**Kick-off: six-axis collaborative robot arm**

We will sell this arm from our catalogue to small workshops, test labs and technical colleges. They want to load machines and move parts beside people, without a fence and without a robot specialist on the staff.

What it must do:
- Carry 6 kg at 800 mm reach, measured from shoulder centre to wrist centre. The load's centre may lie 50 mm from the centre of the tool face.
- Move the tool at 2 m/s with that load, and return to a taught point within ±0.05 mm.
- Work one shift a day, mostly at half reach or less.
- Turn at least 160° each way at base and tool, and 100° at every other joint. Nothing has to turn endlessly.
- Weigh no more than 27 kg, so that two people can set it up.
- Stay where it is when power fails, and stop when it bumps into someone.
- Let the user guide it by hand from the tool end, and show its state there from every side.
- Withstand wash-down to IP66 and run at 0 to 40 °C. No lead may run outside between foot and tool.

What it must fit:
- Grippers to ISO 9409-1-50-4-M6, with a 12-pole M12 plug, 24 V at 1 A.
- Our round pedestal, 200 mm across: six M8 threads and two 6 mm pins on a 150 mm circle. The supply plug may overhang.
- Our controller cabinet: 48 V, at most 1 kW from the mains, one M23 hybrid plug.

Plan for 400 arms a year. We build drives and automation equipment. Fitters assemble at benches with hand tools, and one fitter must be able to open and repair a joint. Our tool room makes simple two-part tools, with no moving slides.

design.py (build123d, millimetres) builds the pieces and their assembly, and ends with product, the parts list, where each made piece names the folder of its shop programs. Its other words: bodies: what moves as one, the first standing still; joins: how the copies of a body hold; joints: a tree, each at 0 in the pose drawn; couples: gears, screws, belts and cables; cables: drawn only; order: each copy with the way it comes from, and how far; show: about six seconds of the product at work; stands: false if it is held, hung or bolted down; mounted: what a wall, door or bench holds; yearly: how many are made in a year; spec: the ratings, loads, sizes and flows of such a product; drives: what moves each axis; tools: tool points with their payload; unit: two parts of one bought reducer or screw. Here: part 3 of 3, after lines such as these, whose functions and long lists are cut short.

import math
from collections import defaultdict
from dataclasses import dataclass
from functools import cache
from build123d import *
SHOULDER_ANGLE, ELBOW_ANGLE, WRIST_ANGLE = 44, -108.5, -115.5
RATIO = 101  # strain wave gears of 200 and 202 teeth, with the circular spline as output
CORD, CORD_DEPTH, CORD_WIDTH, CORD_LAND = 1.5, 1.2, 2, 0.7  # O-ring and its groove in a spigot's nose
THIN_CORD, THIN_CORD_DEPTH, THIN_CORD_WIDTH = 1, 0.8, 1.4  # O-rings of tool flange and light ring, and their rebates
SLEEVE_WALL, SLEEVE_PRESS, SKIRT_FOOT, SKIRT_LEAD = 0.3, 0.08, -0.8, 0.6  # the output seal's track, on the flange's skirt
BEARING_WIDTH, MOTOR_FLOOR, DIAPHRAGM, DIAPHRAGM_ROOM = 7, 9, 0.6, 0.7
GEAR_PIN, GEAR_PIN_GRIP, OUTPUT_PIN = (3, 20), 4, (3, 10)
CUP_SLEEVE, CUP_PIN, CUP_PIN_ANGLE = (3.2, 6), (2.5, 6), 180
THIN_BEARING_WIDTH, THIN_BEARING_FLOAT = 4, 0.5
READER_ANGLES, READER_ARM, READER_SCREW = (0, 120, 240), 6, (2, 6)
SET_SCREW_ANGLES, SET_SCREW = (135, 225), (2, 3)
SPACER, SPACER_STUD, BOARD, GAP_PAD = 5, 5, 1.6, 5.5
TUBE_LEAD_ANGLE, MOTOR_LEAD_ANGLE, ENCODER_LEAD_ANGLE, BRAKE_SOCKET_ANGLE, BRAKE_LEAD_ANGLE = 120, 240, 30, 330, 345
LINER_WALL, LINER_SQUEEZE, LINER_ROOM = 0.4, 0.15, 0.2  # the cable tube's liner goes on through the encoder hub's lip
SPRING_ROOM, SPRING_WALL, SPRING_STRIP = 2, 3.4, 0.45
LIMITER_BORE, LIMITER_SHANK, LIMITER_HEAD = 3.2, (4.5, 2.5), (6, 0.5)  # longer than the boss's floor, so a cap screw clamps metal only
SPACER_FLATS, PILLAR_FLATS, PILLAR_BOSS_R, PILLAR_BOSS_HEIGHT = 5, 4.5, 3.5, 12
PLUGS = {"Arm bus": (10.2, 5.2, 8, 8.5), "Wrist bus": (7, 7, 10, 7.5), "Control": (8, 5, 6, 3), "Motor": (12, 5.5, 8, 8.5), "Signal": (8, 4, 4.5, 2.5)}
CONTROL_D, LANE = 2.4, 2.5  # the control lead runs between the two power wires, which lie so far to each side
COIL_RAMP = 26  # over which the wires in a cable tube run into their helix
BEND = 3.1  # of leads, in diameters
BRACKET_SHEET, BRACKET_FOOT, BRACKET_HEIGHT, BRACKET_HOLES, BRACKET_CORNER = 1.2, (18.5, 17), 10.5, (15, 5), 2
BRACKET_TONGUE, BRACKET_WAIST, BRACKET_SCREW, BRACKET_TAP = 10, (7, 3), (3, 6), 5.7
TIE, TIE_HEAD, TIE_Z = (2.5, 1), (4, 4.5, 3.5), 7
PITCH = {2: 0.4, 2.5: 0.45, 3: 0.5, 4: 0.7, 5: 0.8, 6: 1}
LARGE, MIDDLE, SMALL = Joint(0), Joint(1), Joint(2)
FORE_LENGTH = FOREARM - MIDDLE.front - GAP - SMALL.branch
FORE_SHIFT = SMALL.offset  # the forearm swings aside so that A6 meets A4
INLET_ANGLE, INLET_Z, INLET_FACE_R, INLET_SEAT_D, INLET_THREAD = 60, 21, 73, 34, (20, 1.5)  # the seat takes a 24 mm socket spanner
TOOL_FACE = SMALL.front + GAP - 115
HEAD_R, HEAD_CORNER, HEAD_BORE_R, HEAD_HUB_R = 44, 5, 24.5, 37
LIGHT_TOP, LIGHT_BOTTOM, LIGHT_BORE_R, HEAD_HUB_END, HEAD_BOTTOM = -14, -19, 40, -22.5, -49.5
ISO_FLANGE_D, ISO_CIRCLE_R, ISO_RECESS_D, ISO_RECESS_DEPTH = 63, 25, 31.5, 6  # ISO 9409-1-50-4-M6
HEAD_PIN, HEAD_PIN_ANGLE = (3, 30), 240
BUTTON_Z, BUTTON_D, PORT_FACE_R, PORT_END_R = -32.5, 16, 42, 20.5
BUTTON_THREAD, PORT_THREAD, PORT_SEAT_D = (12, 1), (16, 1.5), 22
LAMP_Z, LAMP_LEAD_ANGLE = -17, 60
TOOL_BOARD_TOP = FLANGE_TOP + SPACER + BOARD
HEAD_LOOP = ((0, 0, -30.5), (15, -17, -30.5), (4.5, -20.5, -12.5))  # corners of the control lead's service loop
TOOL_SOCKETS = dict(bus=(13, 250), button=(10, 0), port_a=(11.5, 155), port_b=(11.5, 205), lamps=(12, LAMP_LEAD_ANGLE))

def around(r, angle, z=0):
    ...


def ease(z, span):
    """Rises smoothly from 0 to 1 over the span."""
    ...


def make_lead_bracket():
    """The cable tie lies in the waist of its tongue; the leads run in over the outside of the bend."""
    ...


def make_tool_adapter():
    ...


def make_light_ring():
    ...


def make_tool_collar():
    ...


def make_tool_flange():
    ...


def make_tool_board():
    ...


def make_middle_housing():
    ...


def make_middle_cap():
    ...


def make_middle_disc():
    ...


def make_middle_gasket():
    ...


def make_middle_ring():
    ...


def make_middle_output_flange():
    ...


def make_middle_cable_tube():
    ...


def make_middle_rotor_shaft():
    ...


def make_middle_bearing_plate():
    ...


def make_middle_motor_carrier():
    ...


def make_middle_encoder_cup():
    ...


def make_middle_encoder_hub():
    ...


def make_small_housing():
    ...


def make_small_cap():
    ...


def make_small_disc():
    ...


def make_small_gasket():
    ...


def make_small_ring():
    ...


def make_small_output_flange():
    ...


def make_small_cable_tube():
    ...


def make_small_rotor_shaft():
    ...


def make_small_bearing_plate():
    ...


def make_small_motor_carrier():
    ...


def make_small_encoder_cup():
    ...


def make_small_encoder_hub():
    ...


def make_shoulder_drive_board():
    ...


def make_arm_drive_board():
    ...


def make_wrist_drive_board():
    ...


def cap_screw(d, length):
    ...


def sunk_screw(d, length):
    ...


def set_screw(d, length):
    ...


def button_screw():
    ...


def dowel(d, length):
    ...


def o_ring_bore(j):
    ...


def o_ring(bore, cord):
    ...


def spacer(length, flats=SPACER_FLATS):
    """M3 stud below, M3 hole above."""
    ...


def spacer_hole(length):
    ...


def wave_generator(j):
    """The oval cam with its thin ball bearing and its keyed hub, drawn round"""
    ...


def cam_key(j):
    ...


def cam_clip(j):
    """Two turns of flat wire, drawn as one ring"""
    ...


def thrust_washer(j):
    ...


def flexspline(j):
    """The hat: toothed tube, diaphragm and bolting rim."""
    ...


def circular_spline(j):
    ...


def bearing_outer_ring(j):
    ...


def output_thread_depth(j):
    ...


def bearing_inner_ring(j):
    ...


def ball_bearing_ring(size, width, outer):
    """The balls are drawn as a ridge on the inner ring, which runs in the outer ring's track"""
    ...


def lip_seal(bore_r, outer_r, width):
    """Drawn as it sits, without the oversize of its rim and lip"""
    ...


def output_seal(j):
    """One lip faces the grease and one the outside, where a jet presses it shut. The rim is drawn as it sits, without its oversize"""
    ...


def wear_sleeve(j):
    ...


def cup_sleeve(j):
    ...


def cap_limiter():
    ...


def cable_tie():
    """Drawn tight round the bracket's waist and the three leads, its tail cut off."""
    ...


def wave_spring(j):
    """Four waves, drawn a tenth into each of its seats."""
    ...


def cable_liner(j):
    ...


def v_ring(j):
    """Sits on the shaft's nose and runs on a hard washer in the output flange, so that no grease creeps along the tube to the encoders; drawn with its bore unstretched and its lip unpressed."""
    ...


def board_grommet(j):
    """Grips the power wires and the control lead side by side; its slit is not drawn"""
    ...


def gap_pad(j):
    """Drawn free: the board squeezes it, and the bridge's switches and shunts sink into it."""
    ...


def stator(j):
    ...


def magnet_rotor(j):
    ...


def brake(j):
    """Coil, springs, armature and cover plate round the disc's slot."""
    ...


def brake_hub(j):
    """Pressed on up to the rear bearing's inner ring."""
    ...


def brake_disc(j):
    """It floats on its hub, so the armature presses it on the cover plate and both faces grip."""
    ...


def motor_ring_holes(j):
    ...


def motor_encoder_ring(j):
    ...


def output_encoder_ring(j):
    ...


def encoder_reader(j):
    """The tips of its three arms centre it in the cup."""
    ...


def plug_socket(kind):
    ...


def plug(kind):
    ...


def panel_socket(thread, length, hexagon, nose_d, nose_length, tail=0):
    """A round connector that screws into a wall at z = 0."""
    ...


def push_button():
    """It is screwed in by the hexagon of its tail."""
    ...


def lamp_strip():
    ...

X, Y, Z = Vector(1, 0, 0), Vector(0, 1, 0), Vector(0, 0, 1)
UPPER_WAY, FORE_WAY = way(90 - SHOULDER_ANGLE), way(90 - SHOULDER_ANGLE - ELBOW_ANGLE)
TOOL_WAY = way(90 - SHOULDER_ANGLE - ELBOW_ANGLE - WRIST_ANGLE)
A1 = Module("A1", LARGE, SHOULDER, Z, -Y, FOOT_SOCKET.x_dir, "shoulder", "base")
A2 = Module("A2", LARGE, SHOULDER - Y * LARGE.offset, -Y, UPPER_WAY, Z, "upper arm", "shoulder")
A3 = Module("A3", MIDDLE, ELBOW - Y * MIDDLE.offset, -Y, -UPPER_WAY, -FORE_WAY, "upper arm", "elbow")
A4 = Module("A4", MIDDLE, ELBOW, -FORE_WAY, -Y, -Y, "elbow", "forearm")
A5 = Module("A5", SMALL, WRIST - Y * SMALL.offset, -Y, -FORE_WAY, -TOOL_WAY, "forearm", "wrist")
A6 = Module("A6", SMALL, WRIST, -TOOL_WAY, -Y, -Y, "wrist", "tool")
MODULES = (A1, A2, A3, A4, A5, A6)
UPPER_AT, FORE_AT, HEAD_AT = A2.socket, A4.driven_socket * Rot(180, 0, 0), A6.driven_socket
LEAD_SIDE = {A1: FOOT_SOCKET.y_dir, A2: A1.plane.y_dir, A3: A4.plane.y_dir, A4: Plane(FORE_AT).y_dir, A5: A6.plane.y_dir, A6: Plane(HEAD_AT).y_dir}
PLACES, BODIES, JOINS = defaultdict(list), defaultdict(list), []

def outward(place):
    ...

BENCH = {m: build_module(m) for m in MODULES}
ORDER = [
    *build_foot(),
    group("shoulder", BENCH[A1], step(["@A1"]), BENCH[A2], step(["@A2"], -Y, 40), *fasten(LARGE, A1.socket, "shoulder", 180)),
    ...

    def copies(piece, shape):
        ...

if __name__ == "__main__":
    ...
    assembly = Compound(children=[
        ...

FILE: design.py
        *copies("Large cam clip", cam_clip(LARGE)),  # Large cam clip
        *copies("Large cup sleeve", cup_sleeve(LARGE)),  # Large cup sleeve
        *copies("Large motor encoder ring", motor_encoder_ring(LARGE)),  # Large motor encoder ring
        *copies("Large output encoder ring", output_encoder_ring(LARGE)),  # Large output encoder ring
        *copies("Large encoder reader", encoder_reader(LARGE)),  # Large encoder reader
        *copies("Large plate screw", sunk_screw(*LARGE.plate_screw)),  # Large plate screw
        *copies("Large gear screw", cap_screw(*LARGE.gear_screw)),  # Large gear screw
        *copies("Large output screw", cap_screw(*LARGE.output_screw)),  # Large output screw
        *copies("Large brake screw", cap_screw(3, LARGE.brake_screw)),  # Large brake screw
        *copies("Large radial screw", sunk_screw(*LARGE.radial_screw)),  # Large radial screw
        *copies("Large key pin", dowel(*LARGE.key_pin)),  # Large key pin
        *copies("Large O-ring", o_ring(o_ring_bore(LARGE), CORD)),  # Large O-ring
        *copies("Middle housing", make_middle_housing()),  # Middle housing
        *copies("Middle cap", make_middle_cap()),  # Middle cap
        *copies("Middle disc", make_middle_disc()),  # Middle disc
        *copies("Middle gasket", make_middle_gasket()),  # Middle gasket
        *copies("Middle ring", make_middle_ring()),  # Middle ring
        *copies("Middle output flange", make_middle_output_flange()),  # Middle output flange
        *copies("Middle cable tube", make_middle_cable_tube()),  # Middle cable tube
        *copies("Middle rotor shaft", make_middle_rotor_shaft()),  # Middle rotor shaft
        *copies("Middle bearing plate", make_middle_bearing_plate()),  # Middle bearing plate
        *copies("Middle motor carrier", make_middle_motor_carrier()),  # Middle motor carrier
        *copies("Middle encoder cup", make_middle_encoder_cup()),  # Middle encoder cup
        *copies("Middle encoder hub", make_middle_encoder_hub()),  # Middle encoder hub
        *copies("Middle wave generator", wave_generator(MIDDLE)),  # Middle wave generator
        *copies("Middle flexspline", flexspline(MIDDLE)),  # Middle flexspline
        *copies("Middle circular spline", circular_spline(MIDDLE)),  # Middle circular spline
        *copies("Middle roller bearing outer ring", bearing_outer_ring(MIDDLE)),  # Middle roller bearing outer ring
        *copies("Middle roller bearing inner ring", bearing_inner_ring(MIDDLE)),  # Middle roller bearing inner ring
        *copies("Middle stator", stator(MIDDLE)),  # Middle stator
        *copies("Middle magnet rotor", magnet_rotor(MIDDLE)),  # Middle magnet rotor
        *copies("Middle brake", brake(MIDDLE)),  # Middle brake
        *copies("Middle brake hub", brake_hub(MIDDLE)),  # Middle brake hub
        *copies("Middle brake disc", brake_disc(MIDDLE)),  # Middle brake disc
        *copies("Middle ball bearing inner ring", ball_bearing_ring(MIDDLE.ball_bearing, BEARING_WIDTH, outer=False)),  # Middle ball bearing inner ring
        *copies("Middle ball bearing outer ring", ball_bearing_ring(MIDDLE.ball_bearing, BEARING_WIDTH, outer=True)),  # Middle ball bearing outer ring
        *copies("Middle encoder bearing inner ring", ball_bearing_ring(MIDDLE.encoder_bearing, THIN_BEARING_WIDTH, outer=False)),  # Middle encoder bearing inner ring
        *copies("Middle encoder bearing outer ring", ball_bearing_ring(MIDDLE.encoder_bearing, THIN_BEARING_WIDTH, outer=True)),  # Middle encoder bearing outer ring
        *copies("Middle cable liner", cable_liner(MIDDLE)),  # Middle cable liner
        *copies("Middle V-ring", v_ring(MIDDLE)),  # Middle V-ring
        *copies("Middle wave spring", wave_spring(MIDDLE)),  # Middle wave spring
        *copies("Middle grease seal", lip_seal(MIDDLE.track_r, MIDDLE.grease_seal_d / 2, 4)),  # Middle grease seal
        *copies("Middle output seal", output_seal(MIDDLE)),  # Middle output seal
        *copies("Middle wear sleeve", wear_sleeve(MIDDLE)),  # Middle wear sleeve
        *copies("Middle thrust washer", thrust_washer(MIDDLE)),  # Middle thrust washer
        *copies("Middle spline O-ring", o_ring(MIDDLE.spline_o_ring, MIDDLE.gear_cord)),  # Middle spline O-ring
        *copies("Middle rim O-ring", o_ring(MIDDLE.rim_o_ring, MIDDLE.gear_cord)),  # Middle rim O-ring
        *copies("Middle cam key", cam_key(MIDDLE)),  # Middle cam key
        *copies("Middle cam clip", cam_clip(MIDDLE)),  # Middle cam clip
        *copies("Middle cup sleeve", cup_sleeve(MIDDLE)),  # Middle cup sleeve
        *copies("Middle motor encoder ring", motor_encoder_ring(MIDDLE)),  # Middle motor encoder ring
        *copies("Middle output encoder ring", output_encoder_ring(MIDDLE)),  # Middle output encoder ring
        *copies("Middle encoder reader", encoder_reader(MIDDLE)),  # Middle encoder reader
        *copies("Middle plate screw", sunk_screw(*MIDDLE.plate_screw)),  # Middle plate screw
        *copies("Middle gear screw", cap_screw(*MIDDLE.gear_screw)),  # Middle gear screw
        *copies("Middle output screw", cap_screw(*MIDDLE.output_screw)),  # Middle output screw
        *copies("Middle brake screw", cap_screw(3, MIDDLE.brake_screw)),  # Middle brake screw
        *copies("Middle radial screw", sunk_screw(*MIDDLE.radial_screw)),  # Middle radial screw
        *copies("Middle key pin", dowel(*MIDDLE.key_pin)),  # Middle key pin
        *copies("Middle O-ring", o_ring(o_ring_bore(MIDDLE), CORD)),  # Middle O-ring
        *copies("Small housing", make_small_housing()),  # Small housing
        *copies("Small cap", make_small_cap()),  # Small cap
        *copies("Small disc", make_small_disc()),  # Small disc
        *copies("Small gasket", make_small_gasket()),  # Small gasket
        *copies("Small ring", make_small_ring()),  # Small ring
        *copies("Small output flange", make_small_output_flange()),  # Small output flange
        *copies("Small cable tube", make_small_cable_tube()),  # Small cable tube
        *copies("Small rotor shaft", make_small_rotor_shaft()),  # Small rotor shaft
        *copies("Small bearing plate", make_small_bearing_plate()),  # Small bearing plate
        *copies("Small motor carrier", make_small_motor_carrier()),  # Small motor carrier
        *copies("Small encoder cup", make_small_encoder_cup()),  # Small encoder cup
        *copies("Small encoder hub", make_small_encoder_hub()),  # Small encoder hub
        *copies("Small wave generator", wave_generator(SMALL)),  # Small wave generator
        *copies("Small flexspline", flexspline(SMALL)),  # Small flexspline
        *copies("Small circular spline", circular_spline(SMALL)),  # Small circular spline
        *copies("Small roller bearing outer ring", bearing_outer_ring(SMALL)),  # Small roller bearing outer ring
        *copies("Small roller bearing inner ring", bearing_inner_ring(SMALL)),  # Small roller bearing inner ring
        *copies("Small stator", stator(SMALL)),  # Small stator
        *copies("Small magnet rotor", magnet_rotor(SMALL)),  # Small magnet rotor
        *copies("Small brake", brake(SMALL)),  # Small brake
        *copies("Small brake hub", brake_hub(SMALL)),  # Small brake hub
        *copies("Small brake disc", brake_disc(SMALL)),  # Small brake disc
        *copies("Small ball bearing inner ring", ball_bearing_ring(SMALL.ball_bearing, BEARING_WIDTH, outer=False)),  # Small ball bearing inner ring
        *copies("Small ball bearing outer ring", ball_bearing_ring(SMALL.ball_bearing, BEARING_WIDTH, outer=True)),  # Small ball bearing outer ring
        *copies("Small encoder bearing inner ring", ball_bearing_ring(SMALL.encoder_bearing, THIN_BEARING_WIDTH, outer=False)),  # Small encoder bearing inner ring
        *copies("Small encoder bearing outer ring", ball_bearing_ring(SMALL.encoder_bearing, THIN_BEARING_WIDTH, outer=True)),  # Small encoder bearing outer ring
        *copies("Small cable liner", cable_liner(SMALL)),  # Small cable liner
        *copies("Small V-ring", v_ring(SMALL)),  # Small V-ring
        *copies("Small wave spring", wave_spring(SMALL)),  # Small wave spring
        *copies("Small grease seal", lip_seal(SMALL.track_r, SMALL.grease_seal_d / 2, 4)),  # Small grease seal
        *copies("Small output seal", output_seal(SMALL)),  # Small output seal
        *copies("Small wear sleeve", wear_sleeve(SMALL)),  # Small wear sleeve
        *copies("Small thrust washer", thrust_washer(SMALL)),  # Small thrust washer
        *copies("Small spline O-ring", o_ring(SMALL.spline_o_ring, SMALL.gear_cord)),  # Small spline O-ring
        *copies("Small rim O-ring", o_ring(SMALL.rim_o_ring, SMALL.gear_cord)),  # Small rim O-ring
        *copies("Small cam key", cam_key(SMALL)),  # Small cam key
        *copies("Small cam clip", cam_clip(SMALL)),  # Small cam clip
        *copies("Small cup sleeve", cup_sleeve(SMALL)),  # Small cup sleeve
        *copies("Small motor encoder ring", motor_encoder_ring(SMALL)),  # Small motor encoder ring
        *copies("Small output encoder ring", output_encoder_ring(SMALL)),  # Small output encoder ring
        *copies("Small encoder reader", encoder_reader(SMALL)),  # Small encoder reader
        *copies("Small plate screw", sunk_screw(*SMALL.plate_screw)),  # Small plate screw
        *copies("Small gear screw", cap_screw(*SMALL.gear_screw)),  # Small gear screw
        *copies("Small output screw", cap_screw(*SMALL.output_screw)),  # Small output screw
        *copies("Small brake screw", cap_screw(3, SMALL.brake_screw)),  # Small brake screw
        *copies("Small radial screw", sunk_screw(*SMALL.radial_screw)),  # Small radial screw
        *copies("Small key pin", dowel(*SMALL.key_pin)),  # Small key pin
        *copies("Small O-ring", o_ring(o_ring_bore(SMALL), CORD)),  # Small O-ring
        *copies("Shoulder drive board", make_shoulder_drive_board()),  # Shoulder drive board
        *copies("Arm drive board", make_arm_drive_board()),  # Arm drive board
        *copies("Wrist drive board", make_wrist_drive_board()),  # Wrist drive board

        *copies("Tool board", make_tool_board()),  # Tool board
        *copies("Tool adapter", make_tool_adapter()),  # Tool adapter
        *copies("Tool collar", make_tool_collar()),  # Tool collar
        *copies("Tool flange", make_tool_flange()),  # Tool flange
        *copies("Light ring", make_light_ring()),  # Light ring
        *copies("Lead bracket", make_lead_bracket()),  # Lead bracket
        *copies("Bracket screw", cap_screw(*BRACKET_SCREW)),  # Bracket screw
        *copies("Cable tie", cable_tie()),  # Cable tie
        *copies("Gear pin", dowel(*GEAR_PIN)),  # Gear pin
        *copies("Cup pin", dowel(*CUP_PIN)),  # Cup pin
        *copies("Output pin", dowel(*OUTPUT_PIN)),  # Output pin
        *copies("Head pin", dowel(*HEAD_PIN)),  # Head pin
        *copies("Flange O-ring", o_ring(ISO_FLANGE_D - 2 * THIN_CORD, THIN_CORD)),  # Flange O-ring
        *copies("Light O-ring", o_ring(2 * LIGHT_BORE_R, THIN_CORD)),  # Light O-ring
        *copies("Arm board grommet", board_grommet(MIDDLE)),  # Arm board grommet
        *copies("Wrist board grommet", board_grommet(SMALL)),  # Wrist board grommet
        *copies("Arm gap pad", gap_pad(MIDDLE)),  # Arm gap pad
        *copies("Wrist gap pad", gap_pad(SMALL)),  # Wrist gap pad
        *copies("Board screw", cap_screw(3, 5)),  # Board screw
        *copies("Cap screw", cap_screw(3, 8)),  # Cap screw
        *copies("Cap limiter", cap_limiter()),  # Cap limiter
        *copies("Cup screw 30", cap_screw(3, 30)),  # Cup screw 30
        *copies("Cup screw 35", cap_screw(3, 35)),  # Cup screw 35
        *copies("Reader screw", cap_screw(*READER_SCREW)),  # Reader screw
        *copies("Set screw", set_screw(*SET_SCREW)),  # Set screw
        *copies("Base screw", button_screw()),  # Base screw
        *copies("Head screw", cap_screw(3, 35)),  # Head screw
        *copies("Board spacer", spacer(SPACER)),  # Board spacer
        *copies("Cap pillar 30", spacer(30, PILLAR_FLATS)),  # Cap pillar 30
        *copies("Cap pillar 35", spacer(35, PILLAR_FLATS)),  # Cap pillar 35
        *copies("Cap pillar 50", spacer(50, PILLAR_FLATS)),  # Cap pillar 50
        *copies("Cap pillar 60", spacer(60, PILLAR_FLATS)),  # Cap pillar 60
        *copies("Arm bus socket", plug_socket("Arm bus")),  # Arm bus socket
        *copies("Arm bus plug", plug("Arm bus")),  # Arm bus plug
        *copies("Wrist bus socket", plug_socket("Wrist bus")),  # Wrist bus socket
        *copies("Wrist bus plug", plug("Wrist bus")),  # Wrist bus plug
        *copies("Control socket", plug_socket("Control")),  # Control socket
        *copies("Control plug", plug("Control")),  # Control plug
        *copies("Motor socket", plug_socket("Motor")),  # Motor socket
        *copies("Motor plug", plug("Motor")),  # Motor plug
        *copies("Signal socket", plug_socket("Signal")),  # Signal socket
        *copies("Signal plug", plug("Signal")),  # Signal plug
        *copies("Base socket", panel_socket(INLET_THREAD[0], 18, 24, 23, 32)),  # Base socket
        *copies("Tool socket", panel_socket(PORT_THREAD[0], 12, 18, 14, 13, PORT_FACE_R - PORT_END_R - 12)),  # Tool socket
        *copies("Button", push_button()),  # Button
        *copies("Lamp strip", lamp_strip()),  # Lamp strip
    ])


# ---------------------------------------------------------------- leads
def bent(body, at, corners, d):
    """Points of a lead along straights, with a bend at each corner."""
    corners, radius = [Vector(c) for c in corners], BEND * d
    spots = [(corners[0], (corners[1] - corners[0]).normalized())]
    for a, b, c in zip(corners, corners[1:], corners[2:]):
        u, v = (b - a).normalized(), (c - b).normalized()
        angle, inward = math.radians(u.get_angle(v)), (v - u * u.dot(v)).normalized()
        start, steps = b - u * radius * math.tan(angle / 2), max(2, round(angle / 0.55))
        spots += [(start + (u * math.sin(t) + inward * (1 - math.cos(t))) * radius, u * math.cos(t) + inward * math.sin(t)) for t in (angle * k / steps for k in range(steps + 1))]
    spots.append((corners[-1], (corners[-1] - corners[-2]).normalized()))
    plane = Plane(at)
    kept = [s for k, s in enumerate(spots) if k == 0 or (s[0] - spots[k - 1][0]).length > 0.9]
    return [[body, list(plane.from_local_coords(p)), list(plane.from_local_coords(u) - plane.origin)] for p, u in kept]


def backward(points):
    return [[body, p, [-v for v in u]] for body, p, u in reversed(points)]


def plug_top(kind):
    return sum(PLUGS[kind][2:])


def over_board(j, use, d, rise_r, side=0, swing=0):
    """Corners from a plug up, over the board and to where the lead goes down, by swing further round."""
    r, angle = j.sockets[use]
    z, shift = j.z_board_top + plug_top(j.plugs[use]), around(side, angle + 90)
    return [around(r, angle, z) + shift, around(r, angle, z + BEND * d) + shift, around(rise_r, angle + swing, z + BEND * d) + shift]


def coil(m, side):
    """A wire's way down the cable tube, as a preformed helix: the joint's half turn each way winds it tighter or wider, and doesn't twist it."""
    j, start = m.j, TUBE_LEAD_ANGLE + 90
    wide, top, steps = (j.tube_bore / 2 - LINER_WALL - CONTROL_D / 2) * (1 - 0.5 / j.coil_turns), j.z_board - 2, round(12 * j.coil_turns)
    length, outlet = top - j.z_tip, m.plane.to_local_coords(m.plane.origin + LEAD_SIDE[m])
    wound = 360 * j.coil_turns
    wound += math.remainder(math.degrees(math.atan2(outlet.Y, outlet.X)) - start - wound, 360)

    def spot(s):
        end = max(min(s, length - s), 0)
        turned = end - COIL_RAMP / 2 if end > COIL_RAMP else (end - COIL_RAMP / math.pi * math.sin(math.pi * end / COIL_RAMP)) / 2
        share = turned / (length - COIL_RAMP) if s < length / 2 else 1 - turned / (length - COIL_RAMP)
        return m.plane.from_local_coords(around(abs(side) + (wide - abs(side)) * ease(end, (0, COIL_RAMP)), start + 90 - 90 * side / LANE + wound * share, top - s))

    wire = [[m.housed, list(spot(s)), list((spot(s + 0.1) - spot(s - 0.1)).normalized())] for s in (length * k / steps for k in range(steps))]
    return wire + [[m.output, list(spot(length + beyond)), list(-m.plane.z_dir)] for beyond in (0, TIE_Z)]


def into_tube(m, d, side):
    """From a board through its grommet, and coiled down the cable tube to the tie on the output flange."""
    corners = over_board(m.j, "tube" if side else "tube_control", d, 0, side)
    return bent(m.housed, m.at, [*corners, (corners[-1].X, corners[-1].Y, m.j.z_board_top)], d) + coil(m, side)


def out_of_branch(m, d, side, link=False):
    """From a board down beside the motor and into the branch; where that holds a link, on through the link's tie."""
    j = m.j
    corners = over_board(j, "branch" if side else "branch_control", d, j.riser_r, side)
    z, end = (j.front + j.lug_leads, j.branch) if link else (j.front, j.riser_r + BEND * d)
    return bent(m.housed, m.at, [*corners, (j.riser_r, side, z), (end, side, z)], d)


def through_forearm(d, side):
    """Straight from tie to tie, clear of the bore."""
    x, start, end = FORE_SHIFT + SMALL.lug_leads, MIDDLE.socket_depth + 2 * BRACKET_HEIGHT, FORE_LENGTH - BRACKET_HEIGHT
    return bent("forearm", FORE_AT, [(0, side, start), (0, side, start + 10), (x, side, end - 10), (x, side, end)], d)


def service_loop(d):
    """From the tie on A6 round to the tool board: long enough to be plugged in before the head goes on."""
    plug = around(*TOOL_SOCKETS["bus"], TOOL_BOARD_TOP + plug_top("Control"))
    return bent("tool", HEAD_AT, [(0, 0, -SMALL.socket_depth - TIE_Z - TIE[0] / 2), *HEAD_LOOP, plug + Z * 6.5, plug], d)


def bus_leads(side, finish):
    """The lengths of a power wire, from the base socket to A6; or, in the middle lane, of the control lead, which goes on to the tool board."""
    d, thin = (LARGE.power_d, SMALL.power_d) if side else (CONTROL_D, CONTROL_D)
    foot_shift = around(side, INLET_ANGLE + 90)
    in_foot = bent("base", Pos(), [around(INLET_FACE_R - 18, INLET_ANGLE, INLET_Z) + foot_shift, Z * INLET_Z + foot_shift, Z * (INLET_Z + BEND * d) + foot_shift], d)
    runs = [(d, in_foot + backward(into_tube(A1, d, side))),
            (d, out_of_branch(A1, d, side) + backward(into_tube(A2, d, side))),
            (d, out_of_branch(A2, d, side, link=True) + backward(out_of_branch(A3, d, -side, link=True))),
            (d, into_tube(A3, d, side) + backward(out_of_branch(A4, d, side))),
            (d, into_tube(A4, d, side) + through_forearm(d, side) + backward(out_of_branch(A5, d, side, link=True))),
            (thin, into_tube(A5, thin, side) + backward(out_of_branch(A6, thin, side)))]
    if not side:
        runs.append((d, into_tube(A6, d, side) + service_loop(d)))
    return [{"d": d, "finish": finish, "through": points} for d, points in runs]


def module_leads(m):
    """From the board, through the slots of the encoder cup, to stator, reader and brake; the stator's wires get their plug once they are through the carrier."""
    j, wire, thin = m.j, m.j.motor_wire_d, m.j.signal_d
    down = (j.motor_rise_r, j.z_brake_top + 2), (j.motor_lead_r, j.z_brake + 4), (j.motor_lead_r, j.z_motor + j.motor_length)
    phases = [[*over_board(j, "motor", wire, j.motor_rise_r, side), *(around(r, MOTOR_LEAD_ANGLE, z) + around(side, MOTOR_LEAD_ANGLE + 90) for r, z in down)]
              for side in (-wire - 0.2, 0, wire + 0.2)]
    reader = [*over_board(j, "encoder", thin, j.signal_rise_r), around(j.signal_rise_r, ENCODER_LEAD_ANGLE, j.z_brake_top + 2), around(j.reader_r, ENCODER_LEAD_ANGLE, j.z_reader + 0.5)]
    brake_coil = [*over_board(j, "brake", thin, j.signal_rise_r, swing=BRAKE_LEAD_ANGLE - BRAKE_SOCKET_ANGLE), *(around(r, BRAKE_LEAD_ANGLE, j.z_brake + 4) for r in (j.signal_rise_r, j.brake_d / 2))]
    return [{"d": d, "finish": finish, "through": bent(m.housed, m.at, corners, d)}
            for d, finish, corners in (*((wire, "orange rubber", phase) for phase in phases), (thin, "grey rubber", reader), (thin, "blue rubber", brake_coil))]


def head_leads():
    """From the tool board to the button, the tool socket (two leads of six wires) and the lamps, which are soldered on last."""
    d, z0, leads = SMALL.signal_d, TOOL_BOARD_TOP + plug_top("Signal"), []
    top = BUTTON_Z + 4 + BEND * d
    for use, end in (("button", Vector(PORT_END_R + 1.5, 0)), ("port_a", Vector(-PORT_END_R - 1.5, 1)), ("port_b", Vector(-PORT_END_R - 1.5, -1))):
        start = around(*TOOL_SOCKETS[use])
        leads.append([start + Z * z0, start + Z * top, end + Z * top, end + Z * (BUTTON_Z + 4)])
    r, angle = TOOL_SOCKETS["lamps"]
    leads.append([around(r, angle, z0), around(r, angle, LAMP_Z), around(HEAD_HUB_R, angle, LAMP_Z)])
    return [{"d": d, "finish": "grey rubber", "through": bent("tool", HEAD_AT, corners, d)} for corners in leads]


# ---------------------------------------------------------------- the list of pieces
WHITE, BRIGHT = "#f2f2f2 paint", "aluminium"
ACID_PROOF = {"material": "stainless steel 316", "finish": "stainless steel"}  # screws that wash water reaches


def made(name, material, finish, **more):
    return {name: {"folder": name.lower().replace(" ", "_"), "material": material, "finish": finish, **more}}


def unit(name, material, finish, grams, **more):
    return {"bought": name, "material": material, "finish": finish, "grams": grams, **more}


def thread(male, d, pitch, start, length):
    """From a point, so far along z."""
    return {"male": male, "d": d, "pitch": pitch, "from": list(start), "to": list(start + Z * length)}


def spacer_piece(flats, length, material):
    return unit(f"hexagon spacer M3 x {length}, {flats:g} across flats, male-female", material, material, round(0.14 * length, 1),
                threads=[thread(True, 3, PITCH[3], Vector(), -SPACER_STUD), thread(False, 3, PITCH[3], Z * length, -spacer_hole(length))])


def joint_pieces(j, gear_grams, motor_grams, brake_grams):
    n, (bore, outside), m = j.name, j.ball_bearing, j.output_screw[0]
    gear = f"strain wave gear unit, hat type, size {j.gear_size}, {RATIO}:1, with crossed roller output bearing, {j.peak} N m peak"
    motor = f"frameless servo motor {j.stator_d} x {j.motor_length}, 48 V, {j.motor_torque} N m at {j.amps} A peak"
    holding = f"spring-applied holding brake {j.brake_d} x {j.brake_length}, 48 V 6 W, {j.brake_torque} N m"
    rings = [unit(f"sealed ball bearing 680{bore // 5}, {bore} x {outside} x {BEARING_WIDTH}", "bearing steel 100Cr6", "steel", round(share * outside)) for share in (0.25, 0.36)]
    thin_bore, thin_outside = j.encoder_bearing
    thin_rings = [unit(f"sealed ball bearing 670{thin_bore // 5}, {thin_bore} x {thin_outside} x {THIN_BEARING_WIDTH}", "bearing steel 100Cr6", "steel", round(share * thin_bore, 1))
                  for share in (0.12, 0.14)]
    ring_holes = motor_ring_holes(j)
    ring_threads = [{"male": False, "d": ring_holes.d, "pitch": ring_holes.lead, "from": list(p.position), "to": list(p.position - outward(p) * ring_holes.depth)} for p in ring_holes.places]
    tapped = [thread(False, m, PITCH[m], around(j.output_screw_r, a, j.z_bearing), output_thread_depth(j)) for a in j.output_angles]
    return {
        **made(f"{n} housing", "aluminium A356", WHITE), **made(f"{n} cap", "PC-ABS", "#f2f2f2 plastic"), **made(f"{n} disc", "PC-ABS", "#0a8fe0 plastic"),
        **made(f"{n} gasket", "foam", "grey rubber"), **made(f"{n} ring", "stainless spring steel 301", "stainless steel", flexible=True),
        **made(f"{n} output flange", "aluminium 7075-T6", BRIGHT), **made(f"{n} cable tube", "aluminium 6061-T6", BRIGHT), **made(f"{n} rotor shaft", "alloy steel 42CrMo4", "steel"),
        **made(f"{n} bearing plate", "aluminium 6061-T6", BRIGHT), **made(f"{n} motor carrier", "aluminium 6061-T6", BRIGHT),
        **made(f"{n} encoder cup", "aluminium 6061-T6", BRIGHT), **made(f"{n} encoder hub", "stainless steel 303", "stainless steel"),
        **{f"{n} {part}": unit(gear, "alloy steel 42CrMo4", "steel", grams) for part, grams in zip(("wave generator", "flexspline", "circular spline", "roller bearing outer ring"), gear_grams)},
        f"{n} roller bearing inner ring": unit(gear, "bearing steel 100Cr6", "steel", gear_grams[4], threads=tapped),
        f"{n} stator": unit(motor, "electrical steel M270-35A", "copper", motor_grams[0]), f"{n} magnet rotor": unit(motor, "steel C45", "blackened steel", motor_grams[1]),
        f"{n} brake": unit(holding, "steel C45", "zinc steel", brake_grams[0]),
        f"{n} brake disc": unit(holding, "steel C45", "blackened steel", brake_grams[1]), f"{n} brake hub": unit(holding, "steel C45", "blackened steel", brake_grams[2]),
        f"{n} ball bearing inner ring": rings[0], f"{n} ball bearing outer ring": rings[1],
        f"{n} encoder bearing inner ring": thin_rings[0], f"{n} encoder bearing outer ring": thin_rings[1],
        f"{n} wave spring": unit(f"wave spring for a {outside} mm bearing, 3.8 mm free, {j.preload} N at {SPRING_ROOM} mm", "spring steel", "blackened steel", round(outside / 28, 1), flexible=True),
        f"{n} V-ring": unit(f"V-ring seal V-{j.cam_bore}A, FKM, {j.v_ring[2]} wide free and {j.v_ring[1]} fitted", "rubber FKM", "black rubber", round(j.cam_bore * j.v_ring[0] / 60, 1)),
        f"{n} thrust washer": unit("thrust washer AS %d%d, hardened" % j.washer, "bearing steel 100Cr6", "steel", round(math.prod(j.washer) / 150, 1)),
        f"{n} cam key": unit("feather key DIN 6885 A {0} x {0} x {1}".format(*j.cam_key), "steel C45", "steel", round(j.cam_key[0] ** 2 * j.cam_key[1] / 140, 1)),
        f"{n} cam clip": unit(f"spiral retaining ring for a {j.cam_bore} mm shaft, light series", "spring steel", "blackened steel", round(j.cam_bore / 36, 1), flexible=True),
        f"{n} cup sleeve": unit(f"precision spacer sleeve {CUP_SLEEVE[1]} x {CUP_SLEEVE[0]} x {j.z_cup_floor - j.z_brake:g}", "aluminium 6061-T6", BRIGHT, round((j.z_cup_floor - j.z_brake) / 18, 1)),
        f"{n} cable liner": unit(f"PTFE sleeving {j.tube_bore} x {LINER_WALL}", "PTFE", "white plastic", j.tube_bore // 4, flexible=True),
        f"{n} grease seal": unit(f"rotary lip seal {bore} x {j.grease_seal_d} x 4, FKM", "rubber FKM", "black rubber", 3),
        f"{n} output seal": unit(f"rotary seal with two opposed lips {j.seal_bore} x {j.gear_d + 2} x {j.seal_width}, NBR", "rubber NBR", "black rubber", round(j.gear_d / 8)),
        f"{n} wear sleeve": unit(f"shaft wear sleeve {j.seal_bore} x {SLEEVE_WALL}, hardened and plunge ground", "stainless steel 420", "stainless steel", round(j.seal_bore * j.z_skirt / 130, 1)),
        **{f"{n} {face} O-ring": {"bought": f"ORING {size}x{j.gear_cord}", "material": "rubber NBR"} for face, size in (("spline", j.spline_o_ring), ("rim", j.rim_o_ring))},
        f"{n} motor encoder ring": unit(f"magnetic encoder ring, 17 bit, on a hub for set screws, bore {j.ring_bore}", "stainless steel 430", "blackened steel", round(j.ring_bore), threads=ring_threads),
        f"{n} output encoder ring": unit(f"magnetic encoder ring, 20 bit absolute, bore {j.ring_bore}", "stainless steel 430", "blackened steel", j.ring_bore // 4),
        f"{n} encoder reader": unit(f"dual-track encoder reader {2 * j.reader_r:g} mm, two opposed heads and a BiSS port for each track, 3.3 V 0.3 W", "FR4", "green plastic", 8),
        f"{n} plate screw": {"bought": "ISO10642 M%gx%d" % j.plate_screw},
        f"{n} gear screw": {"bought": "ISO4762 M%dx%d" % j.gear_screw}, f"{n} output screw": {"bought": "ISO4762 M%dx%d" % j.output_screw},
        f"{n} brake screw": {"bought": f"ISO4762 M3x{j.brake_screw}"}, f"{n} radial screw": {"bought": "ISO10642 M%dx%d A4-80" % j.radial_screw, **ACID_PROOF},
        f"{n} key pin": {"bought": "ISO2338 %gx%d" % j.key_pin}, f"{n} O-ring": {"bought": f"ORING {o_ring_bore(j)}x{CORD}"},
    }


# The castings come from the foundry heat treated to T6.
PIECES = {
    **made("Foot", "aluminium A356", WHITE), **made("Upper arm", "aluminium A356", WHITE), **made("Forearm", "aluminium A356", WHITE),
    **made("Base plate", "aluminium 5052-H32", BRIGHT), **made("Base gasket", "foam", "grey rubber"),
    **joint_pieces(LARGE, (130, 110, 210, 480, 400), (720, 160), (420, 18, 27)),
    **joint_pieces(MIDDLE, (70, 65, 115, 300, 250), (330, 70), (240, 15, 18)),
    **joint_pieces(SMALL, (28, 33, 45, 190, 105), (140, 35), (95, 7, 9)),
    **made("Shoulder drive board", "FR4", "green plastic"), **made("Arm drive board", "FR4", "green plastic"), **made("Wrist drive board", "FR4", "green plastic"),
    **made("Tool board", "FR4", "green plastic"), **made("Lead bracket", "stainless steel 304", "stainless steel"),
    "Bracket screw": {"bought": "ISO4762 M%dx%d" % BRACKET_SCREW}, "Cable tie": unit(f"cable tie {TIE[0]} x 100, heat stabilised", "PA6", "black plastic", 0.2, flexible=True),
    **made("Tool adapter", "aluminium 6061-T6", BRIGHT), **made("Tool collar", "aluminium 6061-T6", BRIGHT), **made("Tool flange", "aluminium 7075-T6", BRIGHT),
    **made("Light ring", "acrylic", "#dff4ff plastic"), "Light O-ring": {"bought": f"ORING {2 * LIGHT_BORE_R}x{THIN_CORD}"}, "Cup pin": {"bought": "ISO2338 %gx%d" % CUP_PIN},
    "Gear pin": {"bought": "ISO2338 %gx%d" % GEAR_PIN}, "Output pin": {"bought": "ISO2338 %gx%d" % OUTPUT_PIN}, "Head pin": {"bought": "ISO2338 %gx%d" % HEAD_PIN},
    "Board screw": {"bought": "ISO4762 M3x5"}, "Flange O-ring": {"bought": f"ORING {ISO_FLANGE_D - 2 * THIN_CORD}x{THIN_CORD}"},
    "Cap limiter": unit(f"headed compression limiter for M3, {LIMITER_SHANK[0]} x {LIMITER_SHANK[1]}, nickel plated", "brass C360", "nickel", 0.25),
    # the O-ring that this screw carries under its head seals on the limiter's head; it is not drawn
    "Cap screw": unit("self-sealing socket cap screw M3 x 8, A2", "stainless steel 304", "stainless steel", 0.9, threads=[thread(True, 3, PITCH[3], Vector(), -8)]),
    **{f"{j.fittings} board grommet": unit(f"split grommet for a {2 * j.board_hole_r} mm hole, three leads", "rubber EPDM", "black rubber", round(j.board_hole_r ** 2 / 70, 1))
       for j in (MIDDLE, SMALL)},
    **{f"{j.fittings} gap pad": unit(f"thermal gap pad {j.pad[0]} x {j.pad[1]} x {GAP_PAD}, 6 W/mK, one face adhesive", "silicone", "grey rubber", round(math.prod(j.pad) * GAP_PAD / 330))
       for j in (MIDDLE, SMALL)},
    **{f"Cup screw {length}": {"bought": f"ISO4762 M3x{length}"} for length in (30, 35)},
    "Reader screw": {"bought": "ISO4762 M%dx%d" % READER_SCREW}, "Set screw": {"bought": "ISO4026 M%dx%d" % SET_SCREW},
    "Base screw": {"bought": "ISO7380 M4x10 A4", **ACID_PROOF}, "Head screw": {"bought": "ISO4762 M3x35"}, "Board spacer": spacer_piece(SPACER_FLATS, SPACER, "brass"),
    **{f"Cap pillar {length}": spacer_piece(PILLAR_FLATS, length, "steel") for length in (30, 35, 50, 60)},
    **{f"{kind} {half}": unit(f"{where} {half} {rating}", "PA6 V0", f"{colour} plastic", grams) for half, where in (("socket", "board"), ("plug", "cable"))
       for kind, rating, colour, grams in (("Arm bus", "XT30, 2 poles, keyed, 15 A, 30 A peak", "yellow", 1.2), ("Wrist bus", "2 poles at 3 mm, keyed, latching, 8.5 A", "black", 0.6),
                                           ("Control", "2 x 3 poles at 2 mm, keyed, latching, 3 A", "black", 0.3),
                                           ("Motor", "MR30, 3 poles, keyed, 15 A, 30 A peak", "yellow", 1.5), ("Signal", "6 poles at 1 mm, keyed, 1 A", "white", 0.2))},
    "Base socket": unit("M23 hybrid panel connector, 2 poles 48 V 30 A and 5 poles 3 A, IP67", "brass C360", "nickel", 70, threads=[thread(True, *INLET_THREAD, Vector(), -18)]),
    "Tool socket": unit("M12 panel connector, 12 poles, 24 V 1.5 A, IP67", "brass C360", "nickel", 22, threads=[thread(True, *PORT_THREAD, Vector(), -12)]),
    "Button": unit("flush push button, 16 mm head, 24 V 0.1 A, IP67", "stainless steel 304", "stainless steel", 12, threads=[thread(True, *BUTTON_THREAD, Vector(), -14)]),
    "Lamp strip": unit("RGB LED strip ring 74 mm, 24 V 1 W", "silicone", "white plastic", 3),
}

# name, module, body it stands on, body it moves, axis, travel each way, angle as drawn, degrees a second
AXES = (("A1", A1, "base", "shoulder", Z, 180, 0, 200), ("A2", A2, "shoulder", "upper arm", Y, 180, SHOULDER_ANGLE, 200),
        ("A3", A3, "upper arm", "elbow", Y, 120, ELBOW_ANGLE, 200), ("A4", A4, "elbow", "forearm", FORE_WAY, 150, 0, 200),
        ("A5", A5, "forearm", "wrist", Y, 180, WRIST_ANGLE, 230), ("A6", A6, "wrist", "tool", TOOL_WAY, 180, 0, 230))

product = {
    "name": "Six-axis collaborative robot arm, 6 kg at 800 mm",
    "yearly": 400,
    "pieces": PIECES,
    "bodies": {"base": BODIES["base"], **BODIES},
    "joins": JOINS,
    "joints": [*({"name": name, "type": "hinge", "on": on, "moves": moves, "at": list(m.plane.origin), "axis": list(axis), "range": [-travel - drawn, travel - drawn]}
                 for name, m, on, moves, axis, travel, drawn, _ in AXES),
               *({"name": m.rotor, "type": "hinge", "on": m.housed, "moves": m.rotor, "at": list(m.plane.origin), "axis": list(axis)} for _, m, _, _, axis, *_ in AXES)],
    "couples": [{"follows": m.rotor, "drive": name, "ratio": RATIO if m.housed == on else -RATIO, "between": m.copies["wave generator"] + m.copies["circular spline"], "unit": True}
                for name, m, on, *_ in AXES],
    "drives": [{"joint": name, "by": m.copies["stator"] + m.copies["magnet rotor"], "rated": m.j.rated, "peak": m.j.peak, "speed": speed, "brake": True} for name, m, *_, speed in AXES],
    "tools": [{"on": "Tool flange-1", "at": list((HEAD_AT * Pos(0, 0, TOOL_FACE)).position), "payload_kg": 6}],
    # Rails, all 48 V from the cabinet through the base socket, whose shell earths the foot:
    #   motor rail, 10 A steady and 21 A at most, behind two contactors and a 15 A fuse, with the braking resistor; an 8 A fuse on each wrist board;
    #   AUX, 2 A fuse, which a stop leaves on: each board's 3.3 V, 0.3 A, and the tool's 24 V, 1 A, so encoders, bus and gripper stay alive;
    #   BRAKES, 2 A fuse, behind the safety relay: the six brake coils and nothing else that could feed them.
    # The emergency stop on the pendant opens the contactors, BRAKES and the STOP line. The coils lose their supply and the brakes drop; on each board
    #   the loss of BRAKES disables the gate driver, and the loss of STOP opens the bridge, both by gates that no program can override.
    # To free the arm without drive power, the cabinet's release key feeds AUX and BRAKES from its battery, and the pendant lifts one brake at a time.
    # Power wires (red and black FEP, 1.5 mm2 to A5, 0.75 mm2 on) and control lead (green; loose 0.14 mm2 wires in a braided sleeve: AUX, BRAKES, STOP
    #   and a twisted CAN pair): base socket, A1 ... A6 boards, plug to plug. The control lead goes on, with a 0 V wire, to the tool board, which ends the pair.
    #   Each helix lies between a grommet and a tie, and each run through a link between two ties, so no plug takes twist or pull.
    # Motors: each from its board's three-phase bridge by the orange wires; 14.5 A rated and 21 A peak on A1 and A2, 7 and 12 A on A3 and A4,
    #   2.2 and 6 A on A5 and A6. A thermistor beside each bridge lowers the current when the joint is hot; the bridge shuts off at 54 V, below its clamp.
    # Brakes: each from its board's two brake switches, in series, by the blue lead; 48 V, 0.13 A. Encoders: by the grey lead, the motor's to the board's
    #   controller and the output's to its monitor, a second processor that also reads two phase currents and can stop the joint alone.
    # Tool head: hand-guiding button, M12 tool socket (behind a 1 A electronic fuse) and lamp strip, each by grey leads to the tool board. There is no fan.
    "cables": [*bus_leads(LANE, "red rubber"), *bus_leads(-LANE, "black rubber"), *bus_leads(0, "green rubber"), *(lead for m in MODULES for lead in module_leads(m)), *head_leads()],
    "order": ORDER,
    "show": [{"move": {"A2": 8, "A3": 10, "A5": -18, "A6": 0, "A1": 0, "A4": 0}, "seconds": 0.8},
             {"move": {"A2": -25, "A3": 20, "A5": 5}, "seconds": 1},
             {"move": {"A1": 100, "A2": -65, "A3": 45, "A5": 20, "A6": 90}, "seconds": 1.3},
             {"move": {"A2": -85, "A3": 50, "A5": 35, "A6": -100}, "seconds": 1},
             {"move": {"A1": 40, "A2": -45, "A3": 50, "A4": 80, "A5": 60}, "seconds": 1.1},
             {"move": {"A1": 0, "A2": 0, "A3": 0, "A4": 0, "A5": 0, "A6": 0}, "seconds": 1.2}],
    "stands": False, "mounted": ["Foot-1"],  # bolted down by six M8 screws
    # the watts are the most that the cabinet draws, and the arm takes less
    "spec": {"grams": 24000, "volts": 48, "watts": 1000, "ip": 66, "mates": [["Tool flange-1", "PCD 50"], ["Foot-1", "PCD 150"]]},
}
